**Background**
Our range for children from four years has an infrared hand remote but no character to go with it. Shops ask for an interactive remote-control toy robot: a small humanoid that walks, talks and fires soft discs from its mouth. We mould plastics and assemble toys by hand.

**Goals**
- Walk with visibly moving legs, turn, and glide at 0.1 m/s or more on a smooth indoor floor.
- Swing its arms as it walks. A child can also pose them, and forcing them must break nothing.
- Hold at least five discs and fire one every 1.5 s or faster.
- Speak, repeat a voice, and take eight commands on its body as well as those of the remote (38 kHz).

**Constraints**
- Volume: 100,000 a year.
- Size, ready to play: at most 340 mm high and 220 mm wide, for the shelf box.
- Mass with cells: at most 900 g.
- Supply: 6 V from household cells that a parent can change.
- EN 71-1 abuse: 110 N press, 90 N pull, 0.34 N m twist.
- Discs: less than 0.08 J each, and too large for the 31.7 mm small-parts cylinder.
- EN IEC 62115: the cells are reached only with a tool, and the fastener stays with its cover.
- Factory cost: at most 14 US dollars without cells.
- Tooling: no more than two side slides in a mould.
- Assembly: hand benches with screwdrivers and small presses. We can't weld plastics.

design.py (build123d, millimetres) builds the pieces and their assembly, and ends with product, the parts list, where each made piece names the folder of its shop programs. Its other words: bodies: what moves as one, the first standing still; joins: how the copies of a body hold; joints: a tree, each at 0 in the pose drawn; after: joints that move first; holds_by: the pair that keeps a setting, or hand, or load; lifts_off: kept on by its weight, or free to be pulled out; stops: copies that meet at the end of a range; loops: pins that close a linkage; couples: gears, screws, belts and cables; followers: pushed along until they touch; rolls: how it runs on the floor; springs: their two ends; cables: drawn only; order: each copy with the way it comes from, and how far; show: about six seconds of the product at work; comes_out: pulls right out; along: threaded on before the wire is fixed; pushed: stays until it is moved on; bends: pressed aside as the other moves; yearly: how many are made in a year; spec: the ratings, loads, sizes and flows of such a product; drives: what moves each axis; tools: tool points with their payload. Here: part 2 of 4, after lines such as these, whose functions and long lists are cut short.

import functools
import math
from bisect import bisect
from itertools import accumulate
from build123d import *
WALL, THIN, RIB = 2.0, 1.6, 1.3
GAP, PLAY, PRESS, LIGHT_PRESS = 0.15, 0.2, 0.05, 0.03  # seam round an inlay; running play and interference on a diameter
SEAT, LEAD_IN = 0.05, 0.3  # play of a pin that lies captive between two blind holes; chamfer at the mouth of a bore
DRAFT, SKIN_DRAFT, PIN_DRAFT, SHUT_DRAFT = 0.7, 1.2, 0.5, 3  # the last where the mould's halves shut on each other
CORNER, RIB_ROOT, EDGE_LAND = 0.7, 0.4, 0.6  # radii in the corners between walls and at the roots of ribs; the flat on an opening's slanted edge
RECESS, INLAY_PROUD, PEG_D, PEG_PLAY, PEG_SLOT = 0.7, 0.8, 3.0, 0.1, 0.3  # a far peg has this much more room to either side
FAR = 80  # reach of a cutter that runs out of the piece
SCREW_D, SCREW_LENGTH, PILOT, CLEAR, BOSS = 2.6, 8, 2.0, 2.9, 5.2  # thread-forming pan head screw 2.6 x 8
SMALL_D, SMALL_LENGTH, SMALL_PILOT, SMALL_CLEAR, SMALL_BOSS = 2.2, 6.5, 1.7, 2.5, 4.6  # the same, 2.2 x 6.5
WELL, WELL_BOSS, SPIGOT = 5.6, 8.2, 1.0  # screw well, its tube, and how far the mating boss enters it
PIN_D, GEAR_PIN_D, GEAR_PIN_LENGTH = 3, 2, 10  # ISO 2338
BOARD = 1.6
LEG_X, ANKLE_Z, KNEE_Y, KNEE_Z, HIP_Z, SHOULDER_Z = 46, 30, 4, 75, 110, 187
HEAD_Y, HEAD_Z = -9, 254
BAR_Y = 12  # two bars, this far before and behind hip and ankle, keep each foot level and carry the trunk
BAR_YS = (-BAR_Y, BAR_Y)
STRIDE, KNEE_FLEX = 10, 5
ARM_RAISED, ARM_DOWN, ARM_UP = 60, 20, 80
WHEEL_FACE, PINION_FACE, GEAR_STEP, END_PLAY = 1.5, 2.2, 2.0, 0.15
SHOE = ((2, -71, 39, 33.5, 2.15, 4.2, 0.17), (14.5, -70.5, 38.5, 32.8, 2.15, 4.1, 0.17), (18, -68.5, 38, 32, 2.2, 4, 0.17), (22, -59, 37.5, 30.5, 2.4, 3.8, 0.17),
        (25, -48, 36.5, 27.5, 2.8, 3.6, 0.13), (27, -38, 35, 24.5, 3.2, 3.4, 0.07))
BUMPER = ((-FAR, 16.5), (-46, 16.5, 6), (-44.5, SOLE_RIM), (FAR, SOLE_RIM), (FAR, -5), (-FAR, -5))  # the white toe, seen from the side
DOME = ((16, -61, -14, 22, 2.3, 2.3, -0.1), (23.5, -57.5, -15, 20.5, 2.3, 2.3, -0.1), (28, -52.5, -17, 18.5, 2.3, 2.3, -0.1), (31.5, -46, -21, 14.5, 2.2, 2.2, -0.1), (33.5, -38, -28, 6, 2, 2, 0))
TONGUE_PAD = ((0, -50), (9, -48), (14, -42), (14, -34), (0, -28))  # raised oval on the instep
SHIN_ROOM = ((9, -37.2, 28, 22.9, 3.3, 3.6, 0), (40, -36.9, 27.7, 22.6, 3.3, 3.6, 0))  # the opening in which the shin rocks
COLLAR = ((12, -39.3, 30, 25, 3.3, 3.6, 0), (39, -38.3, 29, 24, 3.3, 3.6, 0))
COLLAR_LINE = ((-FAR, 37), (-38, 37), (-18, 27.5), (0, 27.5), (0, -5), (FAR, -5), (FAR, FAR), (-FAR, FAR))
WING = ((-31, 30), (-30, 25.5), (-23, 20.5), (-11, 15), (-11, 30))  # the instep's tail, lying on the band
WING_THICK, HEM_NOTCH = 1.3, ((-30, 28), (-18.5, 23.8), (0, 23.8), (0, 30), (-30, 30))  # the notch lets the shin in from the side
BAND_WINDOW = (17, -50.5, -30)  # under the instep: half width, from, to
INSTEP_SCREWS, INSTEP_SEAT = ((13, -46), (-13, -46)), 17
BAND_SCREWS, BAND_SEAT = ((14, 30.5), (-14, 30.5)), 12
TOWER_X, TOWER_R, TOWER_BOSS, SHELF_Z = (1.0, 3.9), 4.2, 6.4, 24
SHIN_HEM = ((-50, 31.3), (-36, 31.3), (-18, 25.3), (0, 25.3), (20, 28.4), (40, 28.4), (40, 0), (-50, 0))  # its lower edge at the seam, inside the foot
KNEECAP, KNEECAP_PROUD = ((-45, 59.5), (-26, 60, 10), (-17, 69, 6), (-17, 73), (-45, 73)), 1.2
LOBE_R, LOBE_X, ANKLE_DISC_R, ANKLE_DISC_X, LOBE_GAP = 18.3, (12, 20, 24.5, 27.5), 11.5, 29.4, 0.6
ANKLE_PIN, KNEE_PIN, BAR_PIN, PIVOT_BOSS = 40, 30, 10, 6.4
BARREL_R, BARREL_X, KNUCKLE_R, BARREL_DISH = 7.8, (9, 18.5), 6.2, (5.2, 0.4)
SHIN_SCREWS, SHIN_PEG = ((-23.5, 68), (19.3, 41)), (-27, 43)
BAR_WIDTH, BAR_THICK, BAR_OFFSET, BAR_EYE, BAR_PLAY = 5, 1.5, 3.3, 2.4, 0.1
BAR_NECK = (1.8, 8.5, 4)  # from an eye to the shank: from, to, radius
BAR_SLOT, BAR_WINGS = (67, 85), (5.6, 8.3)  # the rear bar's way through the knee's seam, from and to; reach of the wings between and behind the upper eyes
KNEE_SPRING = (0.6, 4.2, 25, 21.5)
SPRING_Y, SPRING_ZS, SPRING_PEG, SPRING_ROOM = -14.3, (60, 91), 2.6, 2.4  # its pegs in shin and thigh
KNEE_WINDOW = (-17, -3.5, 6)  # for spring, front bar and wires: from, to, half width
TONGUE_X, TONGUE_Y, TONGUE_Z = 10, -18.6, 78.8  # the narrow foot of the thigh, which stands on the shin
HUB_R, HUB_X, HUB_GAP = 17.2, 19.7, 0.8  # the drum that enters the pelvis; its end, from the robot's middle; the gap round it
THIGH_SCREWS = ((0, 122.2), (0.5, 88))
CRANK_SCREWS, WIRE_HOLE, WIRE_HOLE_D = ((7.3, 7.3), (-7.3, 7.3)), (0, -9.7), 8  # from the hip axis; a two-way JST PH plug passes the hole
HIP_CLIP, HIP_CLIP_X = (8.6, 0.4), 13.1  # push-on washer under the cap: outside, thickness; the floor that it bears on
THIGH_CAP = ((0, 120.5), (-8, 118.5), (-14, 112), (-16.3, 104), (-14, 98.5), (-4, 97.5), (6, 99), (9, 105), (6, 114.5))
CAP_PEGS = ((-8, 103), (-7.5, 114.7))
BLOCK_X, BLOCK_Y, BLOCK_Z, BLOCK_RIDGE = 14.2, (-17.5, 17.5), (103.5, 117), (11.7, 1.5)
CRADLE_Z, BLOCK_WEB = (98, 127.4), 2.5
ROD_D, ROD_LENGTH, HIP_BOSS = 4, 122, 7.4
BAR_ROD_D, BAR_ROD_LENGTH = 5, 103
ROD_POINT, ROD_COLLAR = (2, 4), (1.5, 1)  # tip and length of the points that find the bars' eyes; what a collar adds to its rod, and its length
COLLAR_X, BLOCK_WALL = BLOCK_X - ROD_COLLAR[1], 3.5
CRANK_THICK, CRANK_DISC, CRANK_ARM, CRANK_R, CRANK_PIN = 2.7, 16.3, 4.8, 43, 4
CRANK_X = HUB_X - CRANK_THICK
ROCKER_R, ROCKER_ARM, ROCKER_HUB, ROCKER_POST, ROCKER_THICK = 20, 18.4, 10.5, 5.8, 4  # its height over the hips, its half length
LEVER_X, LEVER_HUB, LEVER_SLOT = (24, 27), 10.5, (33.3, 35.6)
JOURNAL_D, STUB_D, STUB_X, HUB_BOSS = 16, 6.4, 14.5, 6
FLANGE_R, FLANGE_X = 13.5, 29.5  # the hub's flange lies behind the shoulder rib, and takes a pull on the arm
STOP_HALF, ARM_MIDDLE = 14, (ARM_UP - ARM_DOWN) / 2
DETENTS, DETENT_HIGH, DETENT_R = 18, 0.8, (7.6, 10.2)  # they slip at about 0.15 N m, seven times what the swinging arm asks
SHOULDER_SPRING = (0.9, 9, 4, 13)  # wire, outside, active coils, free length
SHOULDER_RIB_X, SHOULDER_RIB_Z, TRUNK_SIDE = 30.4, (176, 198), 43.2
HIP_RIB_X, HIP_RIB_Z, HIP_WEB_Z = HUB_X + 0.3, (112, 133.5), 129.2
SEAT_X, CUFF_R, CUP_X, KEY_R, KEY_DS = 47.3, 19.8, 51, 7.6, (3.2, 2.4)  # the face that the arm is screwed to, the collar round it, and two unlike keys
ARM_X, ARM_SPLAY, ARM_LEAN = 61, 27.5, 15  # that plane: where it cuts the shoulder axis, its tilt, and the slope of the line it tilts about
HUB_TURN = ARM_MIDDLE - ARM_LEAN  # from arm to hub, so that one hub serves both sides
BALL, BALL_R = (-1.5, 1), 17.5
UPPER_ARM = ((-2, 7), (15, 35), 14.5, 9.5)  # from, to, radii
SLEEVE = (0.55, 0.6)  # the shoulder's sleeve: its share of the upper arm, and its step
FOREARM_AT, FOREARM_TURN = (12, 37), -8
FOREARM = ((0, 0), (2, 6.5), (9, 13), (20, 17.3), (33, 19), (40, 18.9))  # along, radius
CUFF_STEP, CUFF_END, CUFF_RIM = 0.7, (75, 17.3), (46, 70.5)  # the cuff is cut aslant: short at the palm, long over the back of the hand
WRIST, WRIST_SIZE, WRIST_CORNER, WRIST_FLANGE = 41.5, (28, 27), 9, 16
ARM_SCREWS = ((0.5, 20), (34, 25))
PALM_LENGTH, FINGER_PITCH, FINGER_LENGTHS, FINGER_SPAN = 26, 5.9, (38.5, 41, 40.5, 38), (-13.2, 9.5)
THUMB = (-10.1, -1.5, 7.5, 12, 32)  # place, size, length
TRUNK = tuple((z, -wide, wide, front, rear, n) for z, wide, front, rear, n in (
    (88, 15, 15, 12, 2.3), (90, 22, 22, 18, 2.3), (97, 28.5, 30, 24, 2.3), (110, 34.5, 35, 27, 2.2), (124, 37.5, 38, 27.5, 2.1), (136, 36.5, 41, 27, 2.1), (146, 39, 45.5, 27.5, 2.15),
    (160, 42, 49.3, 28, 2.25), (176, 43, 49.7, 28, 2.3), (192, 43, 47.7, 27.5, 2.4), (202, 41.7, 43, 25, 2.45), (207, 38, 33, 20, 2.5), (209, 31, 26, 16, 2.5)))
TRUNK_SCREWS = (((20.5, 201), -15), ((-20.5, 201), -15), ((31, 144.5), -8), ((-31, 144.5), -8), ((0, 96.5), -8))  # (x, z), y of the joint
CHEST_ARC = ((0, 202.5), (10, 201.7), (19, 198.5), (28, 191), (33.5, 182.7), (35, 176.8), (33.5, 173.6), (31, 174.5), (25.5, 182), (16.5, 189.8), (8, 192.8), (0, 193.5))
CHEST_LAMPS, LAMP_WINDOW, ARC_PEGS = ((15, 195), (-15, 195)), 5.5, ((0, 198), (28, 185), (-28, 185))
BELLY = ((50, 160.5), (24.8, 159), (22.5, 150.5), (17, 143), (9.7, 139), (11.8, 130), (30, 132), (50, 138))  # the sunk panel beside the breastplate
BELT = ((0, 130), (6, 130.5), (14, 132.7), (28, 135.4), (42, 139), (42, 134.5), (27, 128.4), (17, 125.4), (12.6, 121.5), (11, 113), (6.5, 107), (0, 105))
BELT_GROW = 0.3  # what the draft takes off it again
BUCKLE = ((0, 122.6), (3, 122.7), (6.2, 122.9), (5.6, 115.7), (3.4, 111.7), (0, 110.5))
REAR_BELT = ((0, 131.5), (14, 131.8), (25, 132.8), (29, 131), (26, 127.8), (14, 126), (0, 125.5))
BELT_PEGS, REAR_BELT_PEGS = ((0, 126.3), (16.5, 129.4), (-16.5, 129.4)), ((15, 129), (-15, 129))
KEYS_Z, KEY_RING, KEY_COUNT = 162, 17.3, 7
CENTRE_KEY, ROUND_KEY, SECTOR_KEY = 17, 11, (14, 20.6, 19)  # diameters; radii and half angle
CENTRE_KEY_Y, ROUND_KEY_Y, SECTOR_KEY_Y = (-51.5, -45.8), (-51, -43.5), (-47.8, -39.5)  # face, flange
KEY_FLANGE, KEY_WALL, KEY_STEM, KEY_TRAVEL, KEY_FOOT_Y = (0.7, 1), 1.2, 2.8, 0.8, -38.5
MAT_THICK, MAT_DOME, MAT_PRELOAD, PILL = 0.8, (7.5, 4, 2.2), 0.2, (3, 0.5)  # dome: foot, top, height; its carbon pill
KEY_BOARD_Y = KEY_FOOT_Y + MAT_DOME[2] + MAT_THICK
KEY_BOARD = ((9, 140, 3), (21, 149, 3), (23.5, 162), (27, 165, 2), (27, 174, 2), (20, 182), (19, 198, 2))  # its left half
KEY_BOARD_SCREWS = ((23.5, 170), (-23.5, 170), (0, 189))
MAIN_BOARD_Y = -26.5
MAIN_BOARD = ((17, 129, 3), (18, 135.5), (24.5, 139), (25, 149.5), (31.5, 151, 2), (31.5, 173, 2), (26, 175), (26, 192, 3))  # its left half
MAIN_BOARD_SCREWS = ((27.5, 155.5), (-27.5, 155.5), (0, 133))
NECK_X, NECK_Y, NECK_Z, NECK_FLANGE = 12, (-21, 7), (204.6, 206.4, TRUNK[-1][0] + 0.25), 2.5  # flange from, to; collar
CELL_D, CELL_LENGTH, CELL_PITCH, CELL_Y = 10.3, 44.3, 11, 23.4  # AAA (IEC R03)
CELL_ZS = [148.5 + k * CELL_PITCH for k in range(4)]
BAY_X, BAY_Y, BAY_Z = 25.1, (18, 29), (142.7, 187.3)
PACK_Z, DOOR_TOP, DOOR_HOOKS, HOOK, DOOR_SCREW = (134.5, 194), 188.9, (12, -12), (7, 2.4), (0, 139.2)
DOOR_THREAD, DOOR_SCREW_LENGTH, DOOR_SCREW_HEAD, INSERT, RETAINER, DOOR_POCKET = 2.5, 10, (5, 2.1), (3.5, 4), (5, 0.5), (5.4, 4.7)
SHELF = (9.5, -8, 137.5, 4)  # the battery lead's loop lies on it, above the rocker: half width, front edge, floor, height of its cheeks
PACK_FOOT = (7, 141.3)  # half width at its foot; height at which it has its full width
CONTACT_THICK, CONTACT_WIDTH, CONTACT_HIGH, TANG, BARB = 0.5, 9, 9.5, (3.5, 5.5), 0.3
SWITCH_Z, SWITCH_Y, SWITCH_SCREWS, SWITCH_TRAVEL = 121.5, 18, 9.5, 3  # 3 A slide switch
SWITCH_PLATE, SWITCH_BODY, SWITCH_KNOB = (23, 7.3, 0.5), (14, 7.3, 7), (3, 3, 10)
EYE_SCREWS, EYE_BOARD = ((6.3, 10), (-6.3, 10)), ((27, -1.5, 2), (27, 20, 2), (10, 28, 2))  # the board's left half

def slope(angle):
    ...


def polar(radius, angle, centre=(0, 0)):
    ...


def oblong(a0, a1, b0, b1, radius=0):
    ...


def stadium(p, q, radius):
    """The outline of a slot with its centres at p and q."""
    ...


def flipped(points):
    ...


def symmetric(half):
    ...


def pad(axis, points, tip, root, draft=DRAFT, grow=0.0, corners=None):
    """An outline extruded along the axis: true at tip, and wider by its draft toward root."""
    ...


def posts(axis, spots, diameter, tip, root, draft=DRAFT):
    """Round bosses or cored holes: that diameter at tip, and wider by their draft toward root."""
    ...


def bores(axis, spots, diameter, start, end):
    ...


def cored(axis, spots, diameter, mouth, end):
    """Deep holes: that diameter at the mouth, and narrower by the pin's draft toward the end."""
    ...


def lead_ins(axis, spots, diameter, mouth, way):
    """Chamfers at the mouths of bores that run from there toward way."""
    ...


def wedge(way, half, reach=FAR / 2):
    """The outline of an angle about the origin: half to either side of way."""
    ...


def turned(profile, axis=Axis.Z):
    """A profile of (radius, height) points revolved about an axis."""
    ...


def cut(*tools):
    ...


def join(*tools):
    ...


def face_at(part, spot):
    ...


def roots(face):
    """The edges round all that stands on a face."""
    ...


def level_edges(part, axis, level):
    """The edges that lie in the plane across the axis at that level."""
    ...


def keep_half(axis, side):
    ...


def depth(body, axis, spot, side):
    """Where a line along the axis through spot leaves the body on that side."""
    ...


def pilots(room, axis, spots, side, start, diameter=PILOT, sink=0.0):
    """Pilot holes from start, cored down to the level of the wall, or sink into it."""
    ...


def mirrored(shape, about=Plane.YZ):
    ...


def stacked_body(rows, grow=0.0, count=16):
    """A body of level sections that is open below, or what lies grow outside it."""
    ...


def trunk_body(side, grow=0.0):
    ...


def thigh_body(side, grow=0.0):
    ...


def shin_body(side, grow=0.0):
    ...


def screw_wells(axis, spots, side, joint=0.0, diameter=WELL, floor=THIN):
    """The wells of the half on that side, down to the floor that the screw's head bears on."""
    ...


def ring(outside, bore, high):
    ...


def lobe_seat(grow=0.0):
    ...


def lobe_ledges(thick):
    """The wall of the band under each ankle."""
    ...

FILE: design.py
def make_foot_band():
    wide, front, back = BAND_WINDOW
    with BuildPart() as room:
        add(stacked_body(SHOE, -WALL))
        cut(posts("Z", BAND_SCREWS, BOSS, BAND_SEAT, FAR), lobe_ledges(RIB))
    with BuildPart() as part:
        add(stacked_body(SHOE))
        cut(pad("X", BUMPER, -FAR, FAR, 0, grow=0.02))
        cut(room.part)
        cut(stacked_body(SHIN_ROOM))
        cut(pad("Z", oblong(-wide, wide, front, back, 5), BAND_SEAT, FAR), lobe_seat(), pad("X", HEM_NOTCH, -FAR, FAR, 0))
        cut(cored("Z", BAND_SCREWS, PILOT, BAND_SEAT, SHOE[-1][0] - WALL - 0.5))
    return part.part


def instep_outside():
    """Toe cap, collar round the shin and two tails, before they are fitted to the band."""
    with BuildPart() as tails:
        add(stacked_body(SHOE, WING_THICK))
        add(pad("X", WING, -FAR, FAR, 0), mode=Mode.INTERSECT)
    with BuildPart() as oval:
        add(stacked_body(DOME, RECESS))
        add(pad("Z", symmetric(TONGUE_PAD), FAR / 2, DOME[1][0], corners=()), mode=Mode.INTERSECT)
    with BuildPart() as part:
        add(stacked_body(DOME))
        add(oval.part)
        add(stacked_body(COLLAR))
        cut(pad("X", COLLAR_LINE, -FAR, FAR, 0))
        add(tails.part)
        cut(stacked_body(SHIN_ROOM))
        cut(lobe_seat(), pad("X", oblong(-LOBE_R + 3, FAR, 0, FAR), -FAR, FAR, 0))
    return part.part


def instep_room():
    with BuildPart() as room:
        add(stacked_body(DOME, -WALL))
        cut(stacked_body(tuple((row[0], *other[1:]) for row, other in zip(COLLAR, COLLAR[::-1])), 0.3))
        cut(posts("Z", INSTEP_SCREWS, BOSS, INSTEP_SEAT, FAR))
    return room.part


def make_instep():
    with BuildPart() as below:
        add(stacked_body(SHOE, 0.1))
        cut(posts("Z", INSTEP_SCREWS, BOSS - 0.1, INSTEP_SEAT, FAR))
    with BuildPart() as part:
        add(instep_outside())
        cut(below.part)
        cut(instep_room())
        cut(cored("Z", INSTEP_SCREWS, PILOT, INSTEP_SEAT, INSTEP_SEAT + SCREW_LENGTH))
    return part.part


# ================================================================ leg
def ankle_lobe(side, inset=0.0):
    """The bulge round the ankle; on the outer side it carries the disc."""
    root, _, shoulder, face = LOBE_X
    disc = ((ANKLE_DISC_R - inset, face - 0.3 - inset), (ANKLE_DISC_R - 0.3 - inset, ANKLE_DISC_X - inset, 0.8), (0, ANKLE_DISC_X - inset)) if side > 0 else ((8, face - inset, 20), (0, face - inset))
    flank = ((0, -1 if inset else root), (LOBE_R + 0.2 - 0.85 * inset, -1 if inset else root), (LOBE_R - inset, shoulder + 2 - inset, 3.5 - inset))
    return turned(flank + disc, Axis((0, 0, ANKLE_Z), (side, 0, 0)))


def shin_hem(side, reach=FAR / 2):
    return pad("X", SHIN_HEM, -side, side * reach, -SHUT_DRAFT)


def knee_window(side):
    front, back, wide = KNEE_WINDOW
    return pad("X", oblong(front, back, KNEE_Z - 2 * WALL, KNEE_Z + 1), side * wide, -side, SHUT_DRAFT)


def bar_slot(side):
    return pad("X", oblong(KNEE_Y, FAR / 3, *BAR_SLOT), side * (BAR_THICK / 2 + 1.5 * PLAY), -side, 0)


def spring_boss(side, z):
    return posts("X", [(SPRING_Y, z)], SPRING_PEG + (1.2 if side > 0 else 2.4), side * SPRING_ROOM, side * FAR / 2)


def spring_peg(side, z):
    """An outer half carries the peg for the knee spring's hook, and the inner half a socket that holds its end."""
    spot, end = [(SPRING_Y, z)], -SPRING_ROOM - WALL
    if side > 0:
        join(posts("X", spot, SPRING_PEG - 0.1, end, SPRING_ROOM + 1))
    else:
        cut(cored("X", spot, SPRING_PEG + PEG_PLAY, -SPRING_ROOM, end - 5), lead_ins("X", spot, SPRING_PEG + PEG_PLAY, -SPRING_ROOM, -1))


def shin_half(side):
    """side: 1 for the outer half of the left leg, -1 for its inner half."""
    knee, ankle, far = [(KNEE_Y, KNEE_Z)], [(0, ANKLE_Z)], side * FAR
    knuckle = side * (BARREL_X[0] - PLAY)
    with BuildPart() as kneecap:
        add(shin_body(side, KNEECAP_PROUD))
        add(pad("X", KNEECAP, side * 20, -side), mode=Mode.INTERSECT)
    with BuildPart() as lobe:
        add(ankle_lobe(side))
        cut(shin_hem(side, LOBE_X[1]))
    with BuildPart() as room:
        add(shin_body(side, -WALL))
        add(ankle_lobe(side, WALL))
        cut(posts("X", knee, 2 * (BARREL_R + THIN) + 0.6, knuckle - side * THIN, far / 2))
        join(posts("X", knee, 2 * (KNUCKLE_R - THIN), knuckle - side * THIN, -side))
        cut(posts("X", knee, PIVOT_BOSS - 1, 0, far / 2), posts("X", ankle, PIVOT_BOSS, side * (TOWER_X[1] + PLAY), far / 2), posts("X", [SHIN_PEG], BOSS if side > 0 else PEG_D + 1, 0, far / 2))
        cut(posts("X", SHIN_SCREWS, BOSS if side > 0 else WELL_BOSS, 0, far / 2), spring_boss(side, SPRING_ZS[0]))
    with BuildPart() as part:
        add(shin_body(side))
        add(kneecap.part)
        keep_half("X", side)
        cut(shin_hem(side))
        add(lobe.part)
        cut(posts("X", knee, 2 * BARREL_R + 0.6, knuckle, far / 2))
        join(posts("X", knee, 2 * KNUCKLE_R - 0.2, knuckle, 0))
        cut(room.part)
        cut(knee_window(side), cored("X", knee, PIN_D + 1.4 * PLAY, 0, far / 8), cored("X", ankle, PIN_D + 2 * PLAY, 0, side * (ANKLE_PIN / 2 + 0.3)), cored("X", ankle, CLEAR, 0, side * ((ANKLE_DISC_X if side > 0 else LOBE_X[3]) - WALL)))
        cut(bar_slot(side), lead_ins("X", ankle, PIN_D + 2 * PLAY, side * (TOWER_X[1] + PLAY), side))
        spring_peg(side, SPRING_ZS[0])
        if side > 0:
            cut(pilots(shin_body(side, -WALL), "X", SHIN_SCREWS, side, 0), pilots(shin_body(side, -WALL), "X", [SHIN_PEG], side, 0, PEG_D + 1.5 * PEG_PLAY))
        else:
            cut(screw_wells("X", SHIN_SCREWS, side), bores("X", SHIN_SCREWS, CLEAR, 1, far / 4))
            join(posts("X", [SHIN_PEG], PEG_D - 0.05, PEG_D, -1))
    return part.part


@functools.cache
def make_left_outer_shin():
    return shin_half(1)


@functools.cache
def make_left_inner_shin():
    return shin_half(-1)


def make_right_outer_shin():
    return mirrored(make_left_outer_shin())


def make_right_inner_shin():
    return mirrored(make_left_inner_shin())


def bar_outline():
    """x runs from the ankle's eye to the hip's; the shank is set off toward +y, the middle of the leg, to pass the narrow knee."""
    length, low, high = HIP_Z - ANKLE_Z, PIN_D / 2 + BAR_EYE, BAR_ROD_D / 2 + BAR_EYE
    inner, outer, (run, neck, bend) = BAR_OFFSET + BAR_WIDTH / 2, BAR_OFFSET - BAR_WIDTH / 2, BAR_NECK
    return ((-low, inner, low), (length + high, inner, high), (length + high, -high, high), (length - run, -high, bend), (length - neck, outer, bend), (neck, outer, bend), (run, -low, bend), (-low, -low, low))


BAR_EYES = (((0, 0), PIN_D + BAR_PLAY), ((HIP_Z - ANKLE_Z, 0), BAR_ROD_D + BAR_PLAY))


def make_leg_bar():
    with BuildPart() as part:
        add(pad("Z", bar_outline(), 0, BAR_THICK, 0))
        for spot, bore in BAR_EYES:
            with Locations(spot):
                Hole(bore / 2)
    return part.part


KNEE_SPRING_ZS = (SPRING_ZS[0] + SPRING_PEG / 2, SPRING_ZS[1] - SPRING_PEG / 2)


def make_knee_spring():  # coils and hooks drawn as a tube between the pegs
    wire, outside, _, _ = KNEE_SPRING
    return ring(outside, outside - 2 * wire, KNEE_SPRING_ZS[1] - KNEE_SPRING_ZS[0])


def rod_slots(centre=(0, 0)):
    """The slots round the hip axis in which the bars' rods stand; their ends stop the stride."""
    swing = STRIDE - math.degrees(PLAY / 2 / BAR_Y)
    with BuildSketch() as slots:
        for way in (0, 180):
            SlotArc(Edge.make_three_point_arc(*(polar(BAR_Y, way + k * swing, centre) for k in (-1, 0, 1))), BAR_ROD_D + PLAY)
    return slots.sketch


def thigh_step(side, inset=0.0):
    """What is taken off the side and the front of the thigh's foot."""
    return [pad("X", oblong(-FAR / 2, FAR / 2, KNEE_Z - 10, TONGUE_Z + inset), side * (TONGUE_X - inset), side * FAR / 2),
            pad("X", oblong(-FAR / 2, TONGUE_Y + inset, KNEE_Z - 9, TONGUE_Z + inset - 0.2), -side * 2, side * FAR / 3)]


def knee_barrel(side, inset=0.0):
    (near, end), (dish, deep) = BARREL_X, BARREL_DISH
    face = ((dish, end), (dish - deep, end - deep), (0, end - deep)) if not inset else ((0, end - deep - inset),)
    return turned(((0, near - inset), (BARREL_R - inset, near - inset), (BARREL_R - 0.2 - inset, face[0][1], 0.9 if not inset else 0.3), *face), Axis((0, KNEE_Y, KNEE_Z), (side, 0, 0)))


def knuckle_room(side):
    """Room for the shin's knuckle. Behind the knee the thigh ends KNEE_FLEX above the shin, which stops it."""
    behind = ((KNEE_Y, KNEE_Z), polar(FAR / 4, KNEE_FLEX, (KNEE_Y, KNEE_Z)), (KNEE_Y + FAR / 4, KNEE_Z - 10), (KNEE_Y, KNEE_Z - 10))
    return [*posts("X", [(KNEE_Y, KNEE_Z)], 2 * KNUCKLE_R + 0.5, side * BARREL_X[0], -side), pad("X", behind, -side, side * BARREL_X[0], DRAFT)]


def hip_drum(inset=0.0):
    return posts("X", [(0, HIP_Z)], 2 * (HUB_R - inset), HUB_X - LEG_X + inset, 1 if inset else 0, SKIN_DRAFT)


def cap_outline(grow=0.0, draft=0):
    return pad("X", THIGH_CAP, 4, FAR / 3, draft, grow, corners=())


def thigh_half(side):
    """side: 1 for the outer half of the left leg, -1 for its inner half, whose drum enters the pelvis."""
    knee, hip, far = [(KNEE_Y, KNEE_Z)], [(0, HIP_Z)], side * FAR
    crank_screws, wire_hole = [(y, HIP_Z + z) for y, z in CRANK_SCREWS], [(WIRE_HOLE[0], HIP_Z + WIRE_HOLE[1])]
    drum_end, clip_room, bar_face = HUB_X - LEG_X, HIP_CLIP[0] + 3 * PLAY, BAR_THICK / 2 + 1.5 * PLAY
    wings = lambda reach, tip, root: pad("X", oblong(-reach, reach, HIP_Z - THIN / 2, HIP_Z + THIN / 2), tip, root, 0.5)
    with BuildPart() as room:
        add(thigh_body(side, -WALL))
        cut(thigh_step(side, THIN))
        add(knee_barrel(side, THIN))
        if side < 0:
            join(hip_drum(WALL))
            cut(posts("X", crank_screws, BOSS, drum_end + SCREW_LENGTH - 1, far / 2), posts("X", hip, HIP_BOSS, drum_end + 6, far / 2))
        else:
            # The wings keep the bars' upper eyes before the points of their rods
            cut(posts("X", hip, HIP_BOSS, 0, far / 2), wings(BAR_WINGS[1], bar_face, far / 2), posts("X", hip, clip_room + 2 * THIN, HIP_CLIP_X - WALL, far / 2))
        cut(posts("X", knee, PIVOT_BOSS - 0.6, side * BARREL_X[0], far / 2))
        cut(posts("X", THIGH_SCREWS, BOSS if side > 0 else WELL_BOSS, 0, far / 2), spring_boss(side, SPRING_ZS[1]))
    with BuildPart() as part:
        add(thigh_body(side))
        keep_half("X", side)
        cut(thigh_step(side))
        add(knee_barrel(side))
        if side < 0:
            join(hip_drum())
        cut(room.part)
        cut(knuckle_room(side), bar_slot(side))
        cut(posts("X", knee, PIN_D + SEAT, side * (KNEE_PIN / 2 + 0.3), 0, PIN_DRAFT), lead_ins("X", knee, PIN_D + PLAY, side * BARREL_X[0], side))
        spring_peg(side, SPRING_ZS[1])
        if side > 0:
            cut(cap_outline(GAP, DRAFT).cut(thigh_body(side, -RECESS)))
            join(wings(BAR_WINGS[0], -bar_face, WALL), posts("X", hip, HIP_BOSS - 0.1, -bar_face, WALL))
            cut(posts("X", hip, ROD_D + PLAY, HIP_CLIP_X + 0.1, -WALL, PIN_DRAFT), lead_ins("X", hip, ROD_D + 2 * PLAY, -bar_face, 1), posts("X", hip, clip_room, HIP_CLIP_X, far / 2))
            cut(bores("X", CAP_PEGS, PEG_D + PEG_PLAY, 4, far), pilots(thigh_body(side, -WALL), "X", THIGH_SCREWS, side, 0))
        else:
            cut(screw_wells("X", THIGH_SCREWS, side), bores("X", THIGH_SCREWS, CLEAR, 1, far / 8), posts("X", hip, ROD_D + PLAY, drum_end, 0, PIN_DRAFT), cored("X", crank_screws, PILOT, drum_end, drum_end + SCREW_LENGTH))
            cut(bores("X", wire_hole, WIRE_HOLE_D, drum_end + 2 * WALL, far))
            extrude(Plane.YZ.offset(drum_end) * rod_slots((0, HIP_Z)), WALL + 0.5, mode=Mode.SUBTRACT)
    return part.part


@functools.cache
def make_left_outer_thigh():
    return thigh_half(1)


@functools.cache
def make_left_inner_thigh():
    return thigh_half(-1)


def make_right_outer_thigh():
    return mirrored(make_left_outer_thigh())


def make_right_inner_thigh():
    return mirrored(make_left_inner_thigh())


def inlay_pegs(body, axis, spots, side):
    """Pegs from an inlay's back through the shell that it lies on."""
    skins = [depth(body(side), axis, spot, side) for spot in spots]
    return [peg for spot, skin in zip(spots, skins) for peg in posts(axis, [spot], PEG_D - 0.1, skin - side * 4.5, skin + side * 2)]


def inlay(body, side, shape, pegs):
    """A trim piece that follows the shell's surface and lies in its recess."""
    with BuildPart() as back:
        add(body(side, 0.1 - RECESS))
        cut(pegs)
    with BuildPart() as part:
        add(body(side, INLAY_PROUD))
        add(shape, mode=Mode.INTERSECT)
        cut(back.part)
    return part.part


@functools.cache
def make_left_thigh_cap():
    return inlay(thigh_body, 1, cap_outline(), inlay_pegs(thigh_body, "X", CAP_PEGS, 1))


def make_right_thigh_cap():
    return mirrored(make_left_thigh_cap())


# ================================================================ pelvis linkage
RODS = (((0, HIP_Z), ROD_D), *(((y, HIP_Z), BAR_ROD_D) for y in BAR_YS))


def rod_holes(side):
    """The rods are pressed in from +x, until their collars meet the floors of the counterbores."""
    holes = [hole for spot, d in RODS for hole in bores("X", [spot], d - PRESS, side * (BLOCK_X - BLOCK_WALL - 1), side * FAR)]
    if side > 0:
        holes += [hole for spot, d in RODS for hole in bores("X", [spot], d + ROD_COLLAR[0] + PLAY, COLLAR_X, FAR) + lead_ins("X", [spot], d - PRESS, COLLAR_X, -1)]
    return holes


def make_pelvis_block():
    (front, back), (bottom, top), (ridge, proud) = BLOCK_Y, BLOCK_Z, BLOCK_RIDGE
    rocker = HIP_Z + ROCKER_R
    with BuildPart() as room:
        join(pad("Z", oblong(BLOCK_WALL - BLOCK_X, BLOCK_X - BLOCK_WALL, front + WALL, back - WALL, 0.5), top - WALL, bottom - 1), pad("Z", oblong(WALL - ridge, ridge - WALL, front - proud + WALL, back + proud - WALL), top - WALL, bottom - 1))
        # Two webs brace the rocker's post
        cut([pad("Z", oblong(k * BLOCK_WEB, k * (BLOCK_WEB + THIN), -FAR, FAR), HIP_Z + BAR_ROD_D / 2 + 0.3, top) for k in (1, -1)])
    with BuildPart() as part:
        add(pad("Z", oblong(-BLOCK_X, BLOCK_X, front, back, 0.8), bottom, top, -DRAFT))
        add(pad("Z", oblong(-ridge, ridge, front - proud, back + proud, 1), bottom, top, -DRAFT))
        join(posts("Z", [(0, 0)], ROCKER_HUB - 1, rocker - ROCKER_THICK / 2 - END_PLAY, top - 1), posts("Z", [(0, 0)], ROCKER_POST - 0.1, rocker + ROCKER_THICK / 2 + END_PLAY, top))
        cut(room.part)
        cut(bores("Z", [(0, 0)], PILOT, top, FAR * 2), posts("Z", [(0, 0)], 2 * BLOCK_WEB - 0.6, rocker - ROCKER_THICK - 0.5, top - WALL - 1), rod_holes(1), rod_holes(-1))
    return part.part


def rod_profile(diameter, length, tip, point_length):
    """A pointed rod with a collar: (radius, place from the middle)."""
    radius, collar, end = diameter / 2, (diameter + ROD_COLLAR[0]) / 2, length / 2
    pointed = ((radius, end - point_length), (tip / 2, end), (0, end))
    return (*((r, -x) for r, x in pointed[::-1]), (radius, COLLAR_X), (collar, COLLAR_X), (collar, BLOCK_X), (radius, BLOCK_X), *pointed)


HIP_ROD, BAR_ROD = rod_profile(ROD_D, ROD_LENGTH, ROD_D - 1, 0.8), rod_profile(BAR_ROD_D, BAR_ROD_LENGTH, *ROD_POINT)


def make_hip_rod():
    """Knurled beside its collar."""
    with BuildPart() as part:
        add(turned(HIP_ROD))
    return part.part


def make_bar_rod():
    """Knurled beside its collar."""
    with BuildPart() as part:
        add(turned(BAR_ROD))
    return part.part


def make_hip_crank():
    """Lies on the end of the thigh's drum: y is up, z points outward."""
    with BuildPart() as part:
        with BuildSketch() as plate:
            Circle(CRANK_DISC)
            SlotCenterPoint((0, CRANK_R / 2), (0, CRANK_R), 2 * CRANK_ARM)
            fillet(plate.vertices().filter_by_position(Axis.Y, CRANK_DISC / 2, CRANK_DISC), 4)
            # The motor's lead is laid into an open notch
            with Locations((WIRE_HOLE[0], WIRE_HOLE[1] - WIRE_HOLE_D / 2)):
                SlotCenterToCenter(WIRE_HOLE_D, WIRE_HOLE_D, rotation=90, mode=Mode.SUBTRACT)
            add(rod_slots(), mode=Mode.SUBTRACT)
        extrude(amount=CRANK_THICK)
        join(posts("Z", [(0, 0)], HIP_BOSS, BLOCK_X + PLAY - CRANK_X, 1))
        join(posts("Z", [(0, CRANK_R)], CRANK_PIN + 2.5, LEVER_X[0] - 1.2 - CRANK_X, 1), bores("Z", [(0, CRANK_R)], CRANK_PIN, 1, LEVER_X[1] + 1 - CRANK_X))
        chamfer(part.faces().sort_by(Axis.Z)[-1].edges(), 2 * LEAD_IN)
        cut(posts("Z", [(0, CRANK_R)], CRANK_PIN - 1, LEVER_X[0] - 3 - CRANK_X, -1), pad("Z", oblong(-CRANK_PIN / 2 - 0.1, CRANK_PIN / 2 + 0.1, ROCKER_R - 3, ROCKER_R + 3.5, 0.5), -1, CRANK_THICK + 1, 0))
        cut(bores("Z", [(0, 0)], ROD_D + PLAY, -FAR, FAR), lead_ins("Z", [(0, 0)], ROD_D + PLAY, BLOCK_X + PLAY - CRANK_X, 1), bores("Z", CRANK_SCREWS, CLEAR, -1, FAR))
    return part.part


def make_rocker():
    neck, root, tip = 2.6, 9, ROCKER_ARM + 1.2
    with BuildPart() as part:
        Cylinder(ROCKER_HUB / 2, ROCKER_THICK)
        with BuildSketch():
            Polygon((0, -root / 2), (ROCKER_ARM - 2, -neck / 2), (ROCKER_ARM, -neck / 2), (ROCKER_ARM, neck / 2), (ROCKER_ARM - 2, neck / 2), (0, root / 2), align=None)
            mirror(about=Plane.YZ)
        extrude(amount=ROCKER_THICK / 2 - 0.2, both=True)
        with GridLocations(2 * ROCKER_ARM, 0, 2, 1):
            Sphere(CRANK_PIN / 2)
        Box(2 * tip, FAR, FAR, mode=Mode.INTERSECT)
        Hole((ROCKER_POST + PLAY) / 2)
        cut([cone for k in (1, -1) for cone in lead_ins("Z", [(0, 0)], ROCKER_POST + PLAY, k * ROCKER_THICK / 2, -k)])
    return part.part


def detents(grow, face, way, turn=0):
    """A ring of V ridges that stand on a face across z."""
    near, far = DETENT_R
    ridge = pad("X", ((-DETENT_HIGH - grow - 0.35, face - way * 0.2), (-0.15 - grow, face + way * (DETENT_HIGH + grow)), (0.15 + grow, face + way * (DETENT_HIGH + grow)), (DETENT_HIGH + grow + 0.35, face - way * 0.2)),
                near - 4 * grow, far + 12 * grow, 0)
    return [ridge.rotate(Axis.Z, turn + 360 * k / DETENTS) for k in range(DETENTS)]


def make_swing_lever():
    """Turns on the shoulder hub's stub: y is up, z points outward."""
    thick = LEVER_X[1] - LEVER_X[0]
    with BuildPart() as part:
        with BuildSketch() as plate:
            Circle(LEVER_HUB)
            SlotCenterPoint((0, -LEVER_SLOT[1] / 2), (0, -LEVER_SLOT[1]), CRANK_PIN + 2 * WALL + PLAY)
            fillet(plate.vertices().filter_by_position(Axis.Y, -LEVER_HUB, -LEVER_HUB / 2), 5)
            SlotCenterPoint((0, -sum(LEVER_SLOT) / 2), (0, -LEVER_SLOT[1]), CRANK_PIN + PLAY, mode=Mode.SUBTRACT)
            Circle((STUB_D + PLAY) / 2, mode=Mode.SUBTRACT)
        extrude(amount=thick)
        join(detents(0, thick, 1))
        with BuildSketch(Plane.XY.offset(thick)):
            Circle(FLANGE_R)
            Circle(LEVER_HUB + 2 * PLAY, mode=Mode.SUBTRACT)
            Polygon(*wedge(-90, STOP_HALF), align=None, mode=Mode.INTERSECT)
        extrude(amount=FLANGE_X - LEVER_X[1])
        cut(lead_ins("Z", [(0, 0)], STUB_D + PLAY, thick, -1))
    return part.part


def hub_keys(turn=0):
    return [(polar(KEY_R, way + turn), size) for way, size in zip((90, -90), KEY_DS)]

def make_shoulder_hub():
    """z runs outward along the shoulder axis, from the robot's middle; y is up when the arm stands half way between its stops."""
    journal, stub, face = JOURNAL_D / 2, STUB_D / 2, LEVER_X[1]
    with BuildPart() as part:
        add(turned(((0, STUB_X), (stub - 0.12, STUB_X, 0.4), (stub, face), (LEVER_HUB, face), (LEVER_HUB, FLANGE_X), (journal, FLANGE_X), (journal, TRUNK_SIDE), (journal + 2.5, TRUNK_SIDE), (journal + 2.6, SEAT_X - WALL),
                    (CUFF_R - 0.1, SEAT_X - WALL, 1), (CUFF_R, CUP_X), (CUFF_R - THIN, CUP_X), (CUFF_R - WALL - 0.2, SEAT_X, 0.6), (journal - WALL + 0.1, SEAT_X), (journal - WALL - 0.1, FLANGE_X),
                    (HUB_BOSS / 2 + 0.2, FLANGE_X), (HUB_BOSS / 2, SEAT_X), (0, SEAT_X))))
        with BuildSketch(Plane.XY.offset(face)):
            Circle(FLANGE_R)
            Circle(journal, mode=Mode.SUBTRACT)
            Polygon(*wedge(-90, (ARM_UP + ARM_DOWN) / 2 + STOP_HALF + 0.1), align=None, mode=Mode.SUBTRACT)
        extrude(amount=FLANGE_X - face)
        join([key for spot, size in hub_keys() for key in bores("Z", [spot], size, SEAT_X - 1, SEAT_X + THIN)])
        cut(detents(0.05, face, 1, ARM_MIDDLE), cored("Z", [(0, 0)], PILOT, STUB_X, face - 1), cored("Z", [(0, 0)], PILOT, SEAT_X, FLANGE_X))
    return part.part


def make_shoulder_spring():  # coils drawn as a ring
    wire, outside, _, _ = SHOULDER_SPRING
    return ring(outside, outside - 2 * wire, LEVER_X[0] - STUB_X)


# ================================================================ arm, with z toward the back of the left hand
SHOULDER_AXIS = Vector(0, math.sin(math.radians(ARM_SPLAY)), math.cos(math.radians(ARM_SPLAY)))
FOREARM_PLACE = Pos(*FOREARM_AT) * Rot(0, 0, FOREARM_TURN)


def shoulder_seat(inset=0.0):
    return Plane(SHOULDER_AXIS * (SEAT_X + inset - ARM_X), (1, 0, 0), SHOULDER_AXIS)


def forearm(inset=0.0):
    """Elbow, swell and cuff as one turned body, about x."""
    curve = [Vector(*p) for p in FOREARM]
    normals = [Vector(1, 0), *(Vector((b - a).Y, -(b - a).X).normalized() for a, b in zip(curve, curve[2:])), Vector(0, -1)]
    (step, radius), (end, rim) = FOREARM[-1], CUFF_END
    cuff = [(step + 0.6, radius - CUFF_STEP), (WRIST + 10, radius - CUFF_STEP - 0.3), (end, rim)] if not inset else [(WRIST + 10, radius - CUFF_STEP - 0.3 - inset * 0.8), (end + 1, rim - inset * 0.8)]
    with BuildPart() as part:
        with BuildSketch():
            with BuildLine():
                swell = Spline([p + n * inset for p, n in zip(curve, normals)], tangents=((0, 1), (1, -0.03)))
                Polyline(swell @ 1, *cuff, (cuff[-1][0], 0), swell @ 0)
            make_face()
        revolve(axis=Axis.X)
    return part.part


@functools.cache
def arm_body(inset=0.0):
    start, end, thick, thin = UPPER_ARM
    way, (share, step) = Vector(*end) - Vector(*start), SLEEVE
    hem = thick + (thin - thick) * share
    sleeve = ((hem + step, way.length * share - step), (hem, way.length * share))
    with BuildPart() as part:
        with Locations(BALL):
            Sphere(BALL_R - inset, rotation=(90, 0, 0))
        add(Plane(start, (-way.Y, way.X, 0), way) * turned(((0, 0), (thick - inset, 0), *(sleeve if not inset else ()), (thin - inset, way.length), (0, way.length))))
        with Locations(end):
            Sphere(thin - inset + 0.3, rotation=(90, 0, 0))
        split(bisect_by=shoulder_seat(inset), keep=Keep.TOP)
        add(FOREARM_PLACE * forearm(inset))
    return part.part


def cuff_slant():
    short, long = CUFF_RIM
    return FOREARM_PLACE * pad("Y", ((short, -FOREARM[-1][1]), (short, -FAR / 2), (2 * FAR, -FAR / 2), (2 * FAR, FAR / 2), (long + 6, FAR / 2), (long, CUFF_END[1])), -FAR / 3, FAR / 3, 0)


def wrist_hole(start, end, grow=0.0):
    wide, thick = WRIST_SIZE
    return pad("X", oblong(-wide / 2, wide / 2, -thick / 2, thick / 2, WRIST_CORNER), start, end, 0, grow)


def arm_half(side):
    """side: 1 for the outer half of the left arm, -1 for its inner half."""
    far, along = side * FAR, Axis((0, 0, 0), (1, 0, 0))
    reach = FOREARM[-1][1] + 2
    with BuildPart() as wrist:  # two ribs that trap the fist's flange
        add(turned(((0, WRIST - 2.2), (reach, WRIST - 2.8), (reach, WRIST + 0.3), (0, WRIST - 1.2)), along))
        cut(bores("X", [(0, 0)], 2 * WRIST_FLANGE - 6, 0, FAR))
        add(turned(((0, WRIST + THIN + 0.9), (reach, WRIST + THIN - 0.1), (reach, WRIST + 2 * THIN + 0.8), (0, WRIST + 2 * THIN + 0.2)), along).cut(wrist_hole(0, FAR, GAP)))
    with BuildPart() as room:
        add(arm_body(WALL))
        cut(FOREARM_PLACE * wrist.part)
        cut(posts("Z", ARM_SCREWS, BOSS if side > 0 else WELL_BOSS, 0, far / 2))
    with BuildPart() as part:
        add(arm_body())
        keep_half("Z", side)
        cut(room.part)
        cut(cuff_slant())
        if side > 0:
            cut(pilots(arm_body(WALL), "Z", ARM_SCREWS, side, 0))
        else:
            cut(screw_wells("Z", ARM_SCREWS, side), bores("Z", ARM_SCREWS, CLEAR, 1, far / 8))
            # Holes for the shoulder hub's screw and its two keys, drawn along the pull
            for spot, size in (((0, 0), CLEAR - PEG_PLAY), *hub_keys(180 + HUB_TURN)):
                ends = [shoulder_seat(k).from_local_coords(spot) for k in (0, WALL)]
                cut(pad("Z", stadium(*((p.X, p.Y) for p in ends), (size + PEG_PLAY) / 2), ends[0].Z + 4, far / 2, 0))
    return part.part


@functools.cache
def make_left_outer_arm():
    return arm_half(1)


@functools.cache
def make_left_inner_arm():
    return arm_half(-1)


def make_right_outer_arm():
    return mirrored(make_left_outer_arm(), Plane.XY)


def make_right_inner_arm():
    return mirrored(make_left_inner_arm(), Plane.XY)


def knuckle(points, length, blend):
    """A drafted lump of the fist with a rounded end."""
    lump = pad("X", points, 0.5, length, -DRAFT)
    return lump.fillet(blend, lump.faces().sort_by(Axis.X)[-1].edges())


@functools.cache
def make_left_fist():
    """x runs from the wrist to the knuckles, y from the thumb to the little finger."""
    (wide, thick), (palm, back), (thumb_y, thumb_z, thumb_long, thumb_wide, thumb_end) = WRIST_SIZE, FINGER_SPAN, THUMB
    hand = oblong(-wide / 2, wide / 2, -thick / 2, thick / 2, WRIST_CORNER)
    with BuildPart() as part:
        join(bores("X", [(0, 0)], 2 * WRIST_FLANGE, 0, THIN), knuckle(hand, PALM_LENGTH, 4.5))
        for k, length in enumerate(FINGER_LENGTHS):
            y, inset = (k - 1.5) * FINGER_PITCH, 2.2 * (k in (0, 3)) + 0.1 * k
            add(knuckle(oblong(y - FINGER_PITCH / 2 - 0.6, y + FINGER_PITCH / 2 + 0.6, palm + inset, back - inset / 2, 3.5), length, 2.8))
        add(knuckle(oblong(thumb_y - thumb_long / 2, thumb_y + thumb_long / 2, thumb_z - thumb_wide / 2, thumb_z + thumb_wide / 2, 3.7), thumb_end, 3))
        cut(pad("X", hand, PALM_LENGTH - 4, -1, grow=-WALL - 0.3))  # cored from the wrist
        cut(pad("X", oblong(-1.5 * FINGER_PITCH - 1, 1.5 * FINGER_PITCH + 1, palm + 4.8, back - 3.8, 2), min(FINGER_LENGTHS) - 2.3, 5))
    return part.part


def make_right_fist():
    return mirrored(make_left_fist(), Plane.XY)


# ================================================================ trunk
KEY_ANGLES = [90 + 360 * k / KEY_COUNT for k in range(KEY_COUNT)]
ROUND_ANGLES, SECTOR_ANGLES = [KEY_ANGLES[k] for k in (0, 1, 6)], KEY_ANGLES[2:6]
KEY_SPOTS = [(0, KEYS_Z), *(polar(KEY_RING, angle, (0, KEYS_Z)) for angle in ROUND_ANGLES + SECTOR_ANGLES)]


def sector(angle=0, centre=(0, 0)):
    """The outline of one of the four lower keys."""
    near, far, half = SECTOR_KEY
    return tuple((*polar(radius, angle + turn, centre), blend) for radius, turn, blend in ((near, -half, 1.9), (far, -half, 2.4), (far + 0.6, 0, 12), (far, half, 2.4), (near, half, 1.9), (near, 0, 8)))


def key_shapes(grow, level, root):
    """The eight keys' outlines, set out by grow at their faces (level 0) or flanges (level 1), and drafted from there to root."""
    return [*posts("Y", KEY_SPOTS[:1], CENTRE_KEY + 2 * grow, CENTRE_KEY_Y[level], root), *posts("Y", KEY_SPOTS[1:4], ROUND_KEY + 2 * grow, ROUND_KEY_Y[level], root),
            *(pad("Y", sector(angle, (0, KEYS_Z)), SECTOR_KEY_Y[level], root, DRAFT, grow) for angle in SECTOR_ANGLES)]


def arc_outline(grow=0.0, draft=0):
    return pad("Y", symmetric(CHEST_ARC), -20, -FAR * 0.7, draft, grow, corners=())


def arc_holes():
    """A round hole places the arc; its far pegs stand in slots that point at that hole."""
    middle, *far = ARC_PEGS
    ways = [math.degrees(math.atan2(z - middle[1], x - middle[0])) for x, z in far]
    slots = [stadium(polar(-PEG_SLOT, way, spot), polar(PEG_SLOT, way, spot), (PEG_D + 2 * PEG_PLAY) / 2) for spot, way in zip(far, ways)]
    return [*bores("Y", [middle], PEG_D + PEG_PLAY, MAIN_BOARD_Y, -FAR), *(pad("Y", slot, MAIN_BOARD_Y, -FAR, 0) for slot in slots)]


def belt_outline(side, grow=0.0, draft=0):
    half = BELT if side < 0 else REAR_BELT
    return pad("Y", symmetric(half), -side, side * FAR * 0.6, draft, grow, corners=[p for p in half if p[0] > 40])


def buckle_outline(grow=0.0):
    return pad("Y", symmetric(BUCKLE), -20, -FAR * 0.6, 0, grow, corners=BUCKLE[2:3])


def hip_holes():
    return [hole for k in (1, -1) for hole in bores("X", [(0, HIP_Z)], 2 * (HUB_R + HUB_GAP), k * (CRANK_X - 1), k * FAR)]


def hip_lands(side):
    """The hip openings cut the shell aslant: these take the feather off their edges."""
    rim = [polar(HUB_R + HUB_GAP + EDGE_LAND, angle, (0, HIP_Z)) for angle in (-80, -60, -40, -20, 0, 20, 40)]
    line = [(depth(trunk_body(side), "X", (side * y, z), 1) + y * slope(DRAFT), z) for y, z in rim]
    ends = ((FAR / 2, line[-1][1] + WALL), (FAR / 2, TRUNK[0][0]), (line[0][0] + WALL, TRUNK[0][0]))
    return [pad("Y", hand((*line, *ends)), -side * 0.1, side * FAR / 3, corners=(line[0], line[-1], *ends)) for hand in (tuple, flipped)]


def shoulder_holes():
    return [hole for k in (1, -1) for hole in bores("X", [(0, SHOULDER_Z)], JOURNAL_D + PLAY, k * LEVER_X[1], k * FAR)]


def neck_hole(side):
    return pad("Y", oblong(-NECK_X - 0.35, NECK_X + 0.35, NECK_Z[0], HEAD_Z - 30), NECK_Y[side > 0] + side * GAP, -side, SHUT_DRAFT)


def trunk_ribs(side):
    """Bearings of the shoulders, the ribs that keep the hip cranks in, their webs to the side walls, and the cradle of the pelvis block."""
    ridge, face, wall = BLOCK_RIDGE[0] + GAP, BLOCK_Y[side > 0], side * FAR * 0.6
    webs = ((SHOULDER_RIB_X, SHOULDER_RIB_Z[0] + 0.2), (SHOULDER_RIB_X, SHOULDER_RIB_Z[1] - RIB - 0.2), (HIP_RIB_X, HIP_WEB_Z))
    ribs = []
    for k in (1, -1):
        ribs += [pad("Y", oblong(k * SHOULDER_RIB_X, k * (SHOULDER_RIB_X + RIB), *SHOULDER_RIB_Z), 0, wall, 0.5), pad("Y", oblong(k * HIP_RIB_X, k * (HIP_RIB_X + THIN), *HIP_RIB_Z), 0, wall, 0.5)]
        ribs += [pad("Y", oblong(k * (x + 0.8), k * FAR * 0.6, z, z + RIB), side * 0.3, wall) for x, z in webs]
        cradle = pad("Y", oblong(k * ridge, k * (ridge + THIN), *CRADLE_Z), face - side * 3, wall, 0.5)
        ribs.append(cradle.cut(pad("Y", oblong(-FAR, FAR, BLOCK_Z[0] - 0.05, BLOCK_Z[1] + 0.05), face + side * 0.05, face - side * 5, 0)))
    return ribs


def screw_bosses(screws, side):
    """The bosses of the front half, or the tubes of the rear half; those that cross the parting come second."""
    if side < 0:
        return [boss for spot, joint in screws for boss in posts("Y", [spot], BOSS, joint, -FAR * 0.7, 0.5)], []
    return ([tube for spot, joint in screws for tube in posts("Y", [spot], WELL_BOSS, joint, FAR * 0.7, 1)],
            [tube for spot, joint in screws if joint for tube in posts("Y", [spot], WELL_BOSS - 0.2, joint - SPIGOT, 1, 1)])


def screw_holes(screws, side, body):
    if side < 0:
        return [hole for spot, joint in screws for hole in pilots(body(side, -WALL), "Y", [spot], side, joint)]
    wells = [well for spot, joint in screws for well in screw_wells("Y", [spot], side, joint) + bores("Y", [spot], CLEAR, joint - 2, joint + 3)]
    return wells + [seat for spot, joint in screws if joint for seat in posts("Y", [spot], BOSS + PLAY, joint, joint - 2, 1)]


def make_trunk_front():
    side, inside = -1, trunk_body(-1, -WALL)
    with BuildPart() as room:
        add(inside)
        cut(trunk_ribs(side), screw_bosses(TRUNK_SCREWS, side)[0])
        cut(key_shapes(GAP + 1.2, 1, -FAR * 0.7))
        cut(posts("Y", KEY_BOARD_SCREWS, SMALL_BOSS, KEY_BOARD_Y, -FAR * 0.7), posts("Y", MAIN_BOARD_SCREWS, SMALL_BOSS, MAIN_BOARD_Y, -FAR * 0.7))
    with BuildPart() as sunk:
        join(arc_outline(GAP, DRAFT), belt_outline(side, BELT_GROW + GAP / 2, DRAFT))
        cut(buckle_outline(-GAP))
        join([pad("Y", panel, 1, -FAR * 0.6, corners=(*BELLY[:2], *BELLY[4:])) for panel in (BELLY, flipped(BELLY))])
        cut(trunk_body(side, -RECESS))
    with BuildPart() as part:
        add(trunk_body(side))
        keep_half("Y", side)
        cut(room.part)
        cut(sunk.part)
        cut(hip_holes(), shoulder_holes(), neck_hole(side))
        cut(hip_lands(side))
        cut(key_shapes(KEY_FLANGE[0] + GAP, 1, KEY_FOOT_Y))
        cut(key_shapes(GAP - 0.05, 0, KEY_FOOT_Y), bores("Y", CHEST_LAMPS, LAMP_WINDOW, KEY_BOARD_Y, -FAR), arc_holes(), bores("Y", BELT_PEGS, PEG_D + PEG_PLAY, MAIN_BOARD_Y, -FAR))
        cut(screw_holes(TRUNK_SCREWS, side, trunk_body), pilots(inside, "Y", KEY_BOARD_SCREWS, side, KEY_BOARD_Y, SMALL_PILOT, 0.6), pilots(inside, "Y", MAIN_BOARD_SCREWS, side, MAIN_BOARD_Y, SMALL_PILOT))
    return part.part


CONTACT_SLOTS = [(k, z) for k in (1, -1) for z in CELL_ZS]


def bay(grow=0.0):
    return pad("Y", oblong(-BAY_X, BAY_X, *BAY_Z, 0.5), BAY_Y[0] - grow, FAR / 2, 0.5, grow)


def pack_outline(top, blend):
    """The battery pack, and its door, from behind: the lower corners are cut back to the waist."""
    return symmetric(((PACK_FOOT[0], PACK_Z[0], blend), (BAY_X + WALL, PACK_FOOT[1], blend), (BAY_X + WALL, top, blend)))


def hook_windows():
    return [pad("Y", oblong(x - HOOK[0] / 2 - PLAY, x + HOOK[0] / 2 + PLAY, DOOR_TOP, DOOR_TOP + HOOK[1] + 0.4), BAY_Y[1] + THIN + 0.1, BAY_Y[1] - 2 * WALL, 0) for x in DOOR_HOOKS]


def lead_shelf():
    wide, front, floor, high = SHELF
    section = ((-wide - RIB, floor + high), (-wide - RIB, floor - RIB), (wide + RIB, floor - RIB), (wide + RIB, floor + high), (wide, floor + high), (wide, floor, CORNER), (-wide, floor, CORNER), (-wide, floor + high))
    return pad("Y", section, front, BAY_Y[1] - 1, 0.5, -0.1)


def make_trunk_rear():
    side, inside = 1, trunk_body(1, -WALL)
    pack, top = pack_outline(PACK_Z[1], 3), BAY_Y[1]
    switch = [(k * SWITCH_SCREWS, SWITCH_Z) for k in (1, -1)]
    switch_seats = [pad("Y", oblong(x - math.copysign(SMALL_BOSS / 2, x), math.copysign(BLOCK_RIDGE[0] + RIB, x), z - SMALL_BOSS / 2, z + SMALL_BOSS / 2, 0.8), SWITCH_Y + SWITCH_PLATE[2], FAR / 2) for x, z in switch]
    tubes, tube_ends = screw_bosses(TRUNK_SCREWS, side)
    with BuildPart() as cell_room:
        add(pad("Y", oblong(-BAY_X, BAY_X, *BAY_Z), BAY_Y[0], top + 0.01, 0.5))
        fillet(cell_room.edges().filter_by_position(Axis.Y, 0, top - 1), CORNER)
    with BuildPart() as hood_room:
        add(pad("Y", oblong(2 - BAY_X, BAY_X - 2, DOOR_TOP + THIN, PACK_Z[1] - WALL - 0.3), top + THIN, 20))
        fillet(level_edges(hood_room, "Y", top + THIN), RIB_ROOT)
    with BuildPart() as room:
        add(inside)
        add(pad("Y", pack, top - WALL, 5, grow=-WALL - 0.2))
        add(hood_room.part)
        cut(pad("Y", oblong(-BAY_X, BAY_X, *BAY_Z, 0.5), BAY_Y[0] - THIN, FAR / 2, 0.5, THIN - 0.1))
        bay_walls = [face_at(room, (x, BAY_Y[0], z)) for x, z in ((BAY_X + THIN, CELL_ZS[2]), (-BAY_X - THIN, CELL_ZS[2]), (0, BAY_Z[1] + THIN))]
        fillet([wall.edges().filter_by(lambda edge: edge.length > BAY_X).sort_by(Axis.Y)[-1] for wall in bay_walls], RIB_ROOT)
        cut(trunk_ribs(side))
        fillet([edge for edge in roots(max(room.faces(), key=lambda face: face.area)) if edge.center().Z < PACK_Z[0]], RIB_ROOT)
        cut(tubes, switch_seats, lead_shelf(), posts("Y", [DOOR_SCREW], 2 * INSERT[0], top - INSERT[1] - 3, FAR / 2))
    with BuildPart() as part:
        add(trunk_body(side))
        keep_half("Y", side)
        add(pad("Y", pack, top, 5))
        fillet(roots(max(part.faces(), key=lambda face: face.area)), CORNER)
        cut(belt_outline(side, GAP, DRAFT).cut(trunk_body(side, -RECESS)))
        add(pad("Y", oblong(1 - BAY_X, BAY_X - 1, DOOR_TOP + PLAY, PACK_Z[1] - 0.2, 1), top + 2 * THIN + 0.1, top - 1))
        cut(room.part)
        join(tube_ends, lead_shelf().intersect(pad("Y", oblong(-FAR, FAR, 0, 3 * FAR), -FAR, 1, 0)))
        cut(cell_room.part, hook_windows())
        join([pad("Y", oblong(-15, 15, z + CELL_PITCH / 2 - 0.5, z + CELL_PITCH / 2 + 0.5), BAY_Y[0] + 2.8, BAY_Y[0] - 0.5) for z in CELL_ZS[:-1]])
        cut([pad("Y", oblong(k * (BAY_X - CONTACT_THICK), k * BAY_X, z - (TANG[0] + SEAT) / 2, z + (TANG[0] + SEAT) / 2), BAY_Y[0] + 2 * CORNER, BAY_Y[0] - 3, 0) for k, z in CONTACT_SLOTS])
        cut(hip_holes(), shoulder_holes(), neck_hole(side), screw_holes(TRUNK_SCREWS, side, trunk_body))
        cut(hip_lands(side))
        knob = (SWITCH_KNOB[0] + SWITCH_TRAVEL) / 2 + 0.4
        cut(pad("Y", oblong(-knob, knob, SWITCH_Z - 2, SWITCH_Z + 2, 0.5), SWITCH_Y, FAR, 0), bores("Y", REAR_BELT_PEGS, PEG_D + PEG_PLAY, 15, FAR))
        cut(pilots(inside, "Y", switch, side, SWITCH_Y, SMALL_PILOT, 0.6), bores("Y", [DOOR_SCREW], INSERT[0] - PRESS, top, top - INSERT[1]), bores("Y", [DOOR_SCREW], CLEAR - 0.2, top, top - INSERT[1] - 1.5))
    return part.part


def make_chest_arc():
    return inlay(trunk_body, -1, arc_outline(), inlay_pegs(trunk_body, "Y", ARC_PEGS, -1))


def make_front_belt():
    return inlay(trunk_body, -1, belt_outline(-1, BELT_GROW, -DRAFT).cut(buckle_outline(), pad("Y", oblong(-FAR, FAR, 0, 2 * FAR), -0.1, 5, 0)), inlay_pegs(trunk_body, "Y", BELT_PEGS, -1))


def make_rear_belt():
    return inlay(trunk_body, 1, belt_outline(1), inlay_pegs(trunk_body, "Y", REAR_BELT_PEGS, 1))


def domed_key(diameter, levels):
    """A hollow key; z runs out of the chest, from the foot that stands on the mat."""
    face, flange = (KEY_FOOT_Y - y for y in levels)
    radius, (lip, thick) = diameter / 2, KEY_FLANGE
    with BuildPart() as part:
        add(turned(((0, 0), (KEY_STEM / 2, 0), (KEY_STEM / 2 + 0.1, face - KEY_WALL - 0.3), (radius - KEY_WALL - 0.15, face - KEY_WALL - 0.7, 0.6), (radius - KEY_WALL, flange - thick), (radius + lip, flange - thick), (radius + lip, flange),
                    (radius, flange), (radius - 0.1, face - 0.5, 1.3), (radius / 3, face, diameter / 2), (0, face))))
    return part.part


def make_centre_key():
    return domed_key(CENTRE_KEY, CENTRE_KEY_Y)


def make_round_key():
    return domed_key(ROUND_KEY, ROUND_KEY_Y)


def make_sector_key():
    face, flange = (KEY_FOOT_Y - y for y in SECTOR_KEY_Y)
    with BuildPart() as part:
        add(pad("Z", sector(), flange, face, -DRAFT))
        fillet(part.faces().sort_by(Axis.Z)[-1].edges(), 1.1)
        add(pad("Z", sector(), 0, flange, 0, KEY_FLANGE[0] - 0.2))
        cut(pad("Z", sector(), face - KEY_WALL - 0.2, -1, grow=-KEY_WALL - 0.15))
        add(pad("Z", oblong(SECTOR_KEY[0] + 0.6, SECTOR_KEY[1] - 0.4, -0.7, 0.7), 0.5, face - 1))
        join(posts("Z", [(KEY_RING, 0)], KEY_STEM, 0, face - 1, 0.5))
    return part.part


KEY_BOARD_OUTLINE = symmetric(KEY_BOARD)
MAIN_BOARD_OUTLINE = symmetric(MAIN_BOARD)
EYE_BOARD_OUTLINE = symmetric(EYE_BOARD)


def about_keys(points):
    return [(p[0], p[1] - KEYS_Z, *p[2:]) for p in points]


PILL_Z = KEY_TRAVEL + MAT_PRELOAD


def make_key_pill():
    """Moulded into a dome of the mat; it closes two pads of the key board."""
    with BuildPart() as part:
        Cylinder(PILL[0] / 2, PILL[1], align=(Align.CENTER, Align.CENTER, Align.MIN))
    return part.part


def make_key_mat():
    """Eight domes that press the keys out; z runs from the board toward the keys. The board's bosses pass through it."""
    foot, top, high = MAT_DOME
    crown, pill = MAT_THICK + high + MAT_PRELOAD, PILL_Z + PILL[1]
    with BuildPart() as part:
        add(pad("Z", about_keys(symmetric((*KEY_BOARD[:-1], (12, KEY_BOARD_SCREWS[2][1] + 3.6, 2)))), 0, MAT_THICK, 0))
        with Locations(about_keys(KEY_SPOTS)):
            add(turned(((0, 0.2), (foot / 2, 0.2), (foot / 2, MAT_THICK), (top / 2, crown - 0.5), (top / 2, crown), (0, crown))))
            add(turned(((0, -1), (foot / 2 - 0.7, -1), (foot / 2 - 0.7, MAT_THICK - 0.1), (top / 2 - 0.3, crown - 1.1), (top / 2 - 0.4, pill), (0, pill))), mode=Mode.SUBTRACT)
        cut(bores("Z", about_keys(KEY_BOARD_SCREWS), SMALL_BOSS + PEG_PLAY, -1, crown))
    return part.part


def bare_board(points, screws, hole):
    with BuildPart() as part:
        add(pad("Z", points, 0, BOARD, 0))
        with Locations(screws):
            Hole(hole / 2)
    return part.part


def make_key_board():
    return bare_board(about_keys(KEY_BOARD_OUTLINE), about_keys(KEY_BOARD_SCREWS), SMALL_CLEAR)


def make_main_board():
    return bare_board(about_keys(MAIN_BOARD_OUTLINE), about_keys(MAIN_BOARD_SCREWS), SMALL_CLEAR)


def make_eye_board():
    return bare_board(EYE_BOARD_OUTLINE, list(EYE_SCREWS), CLEAR)
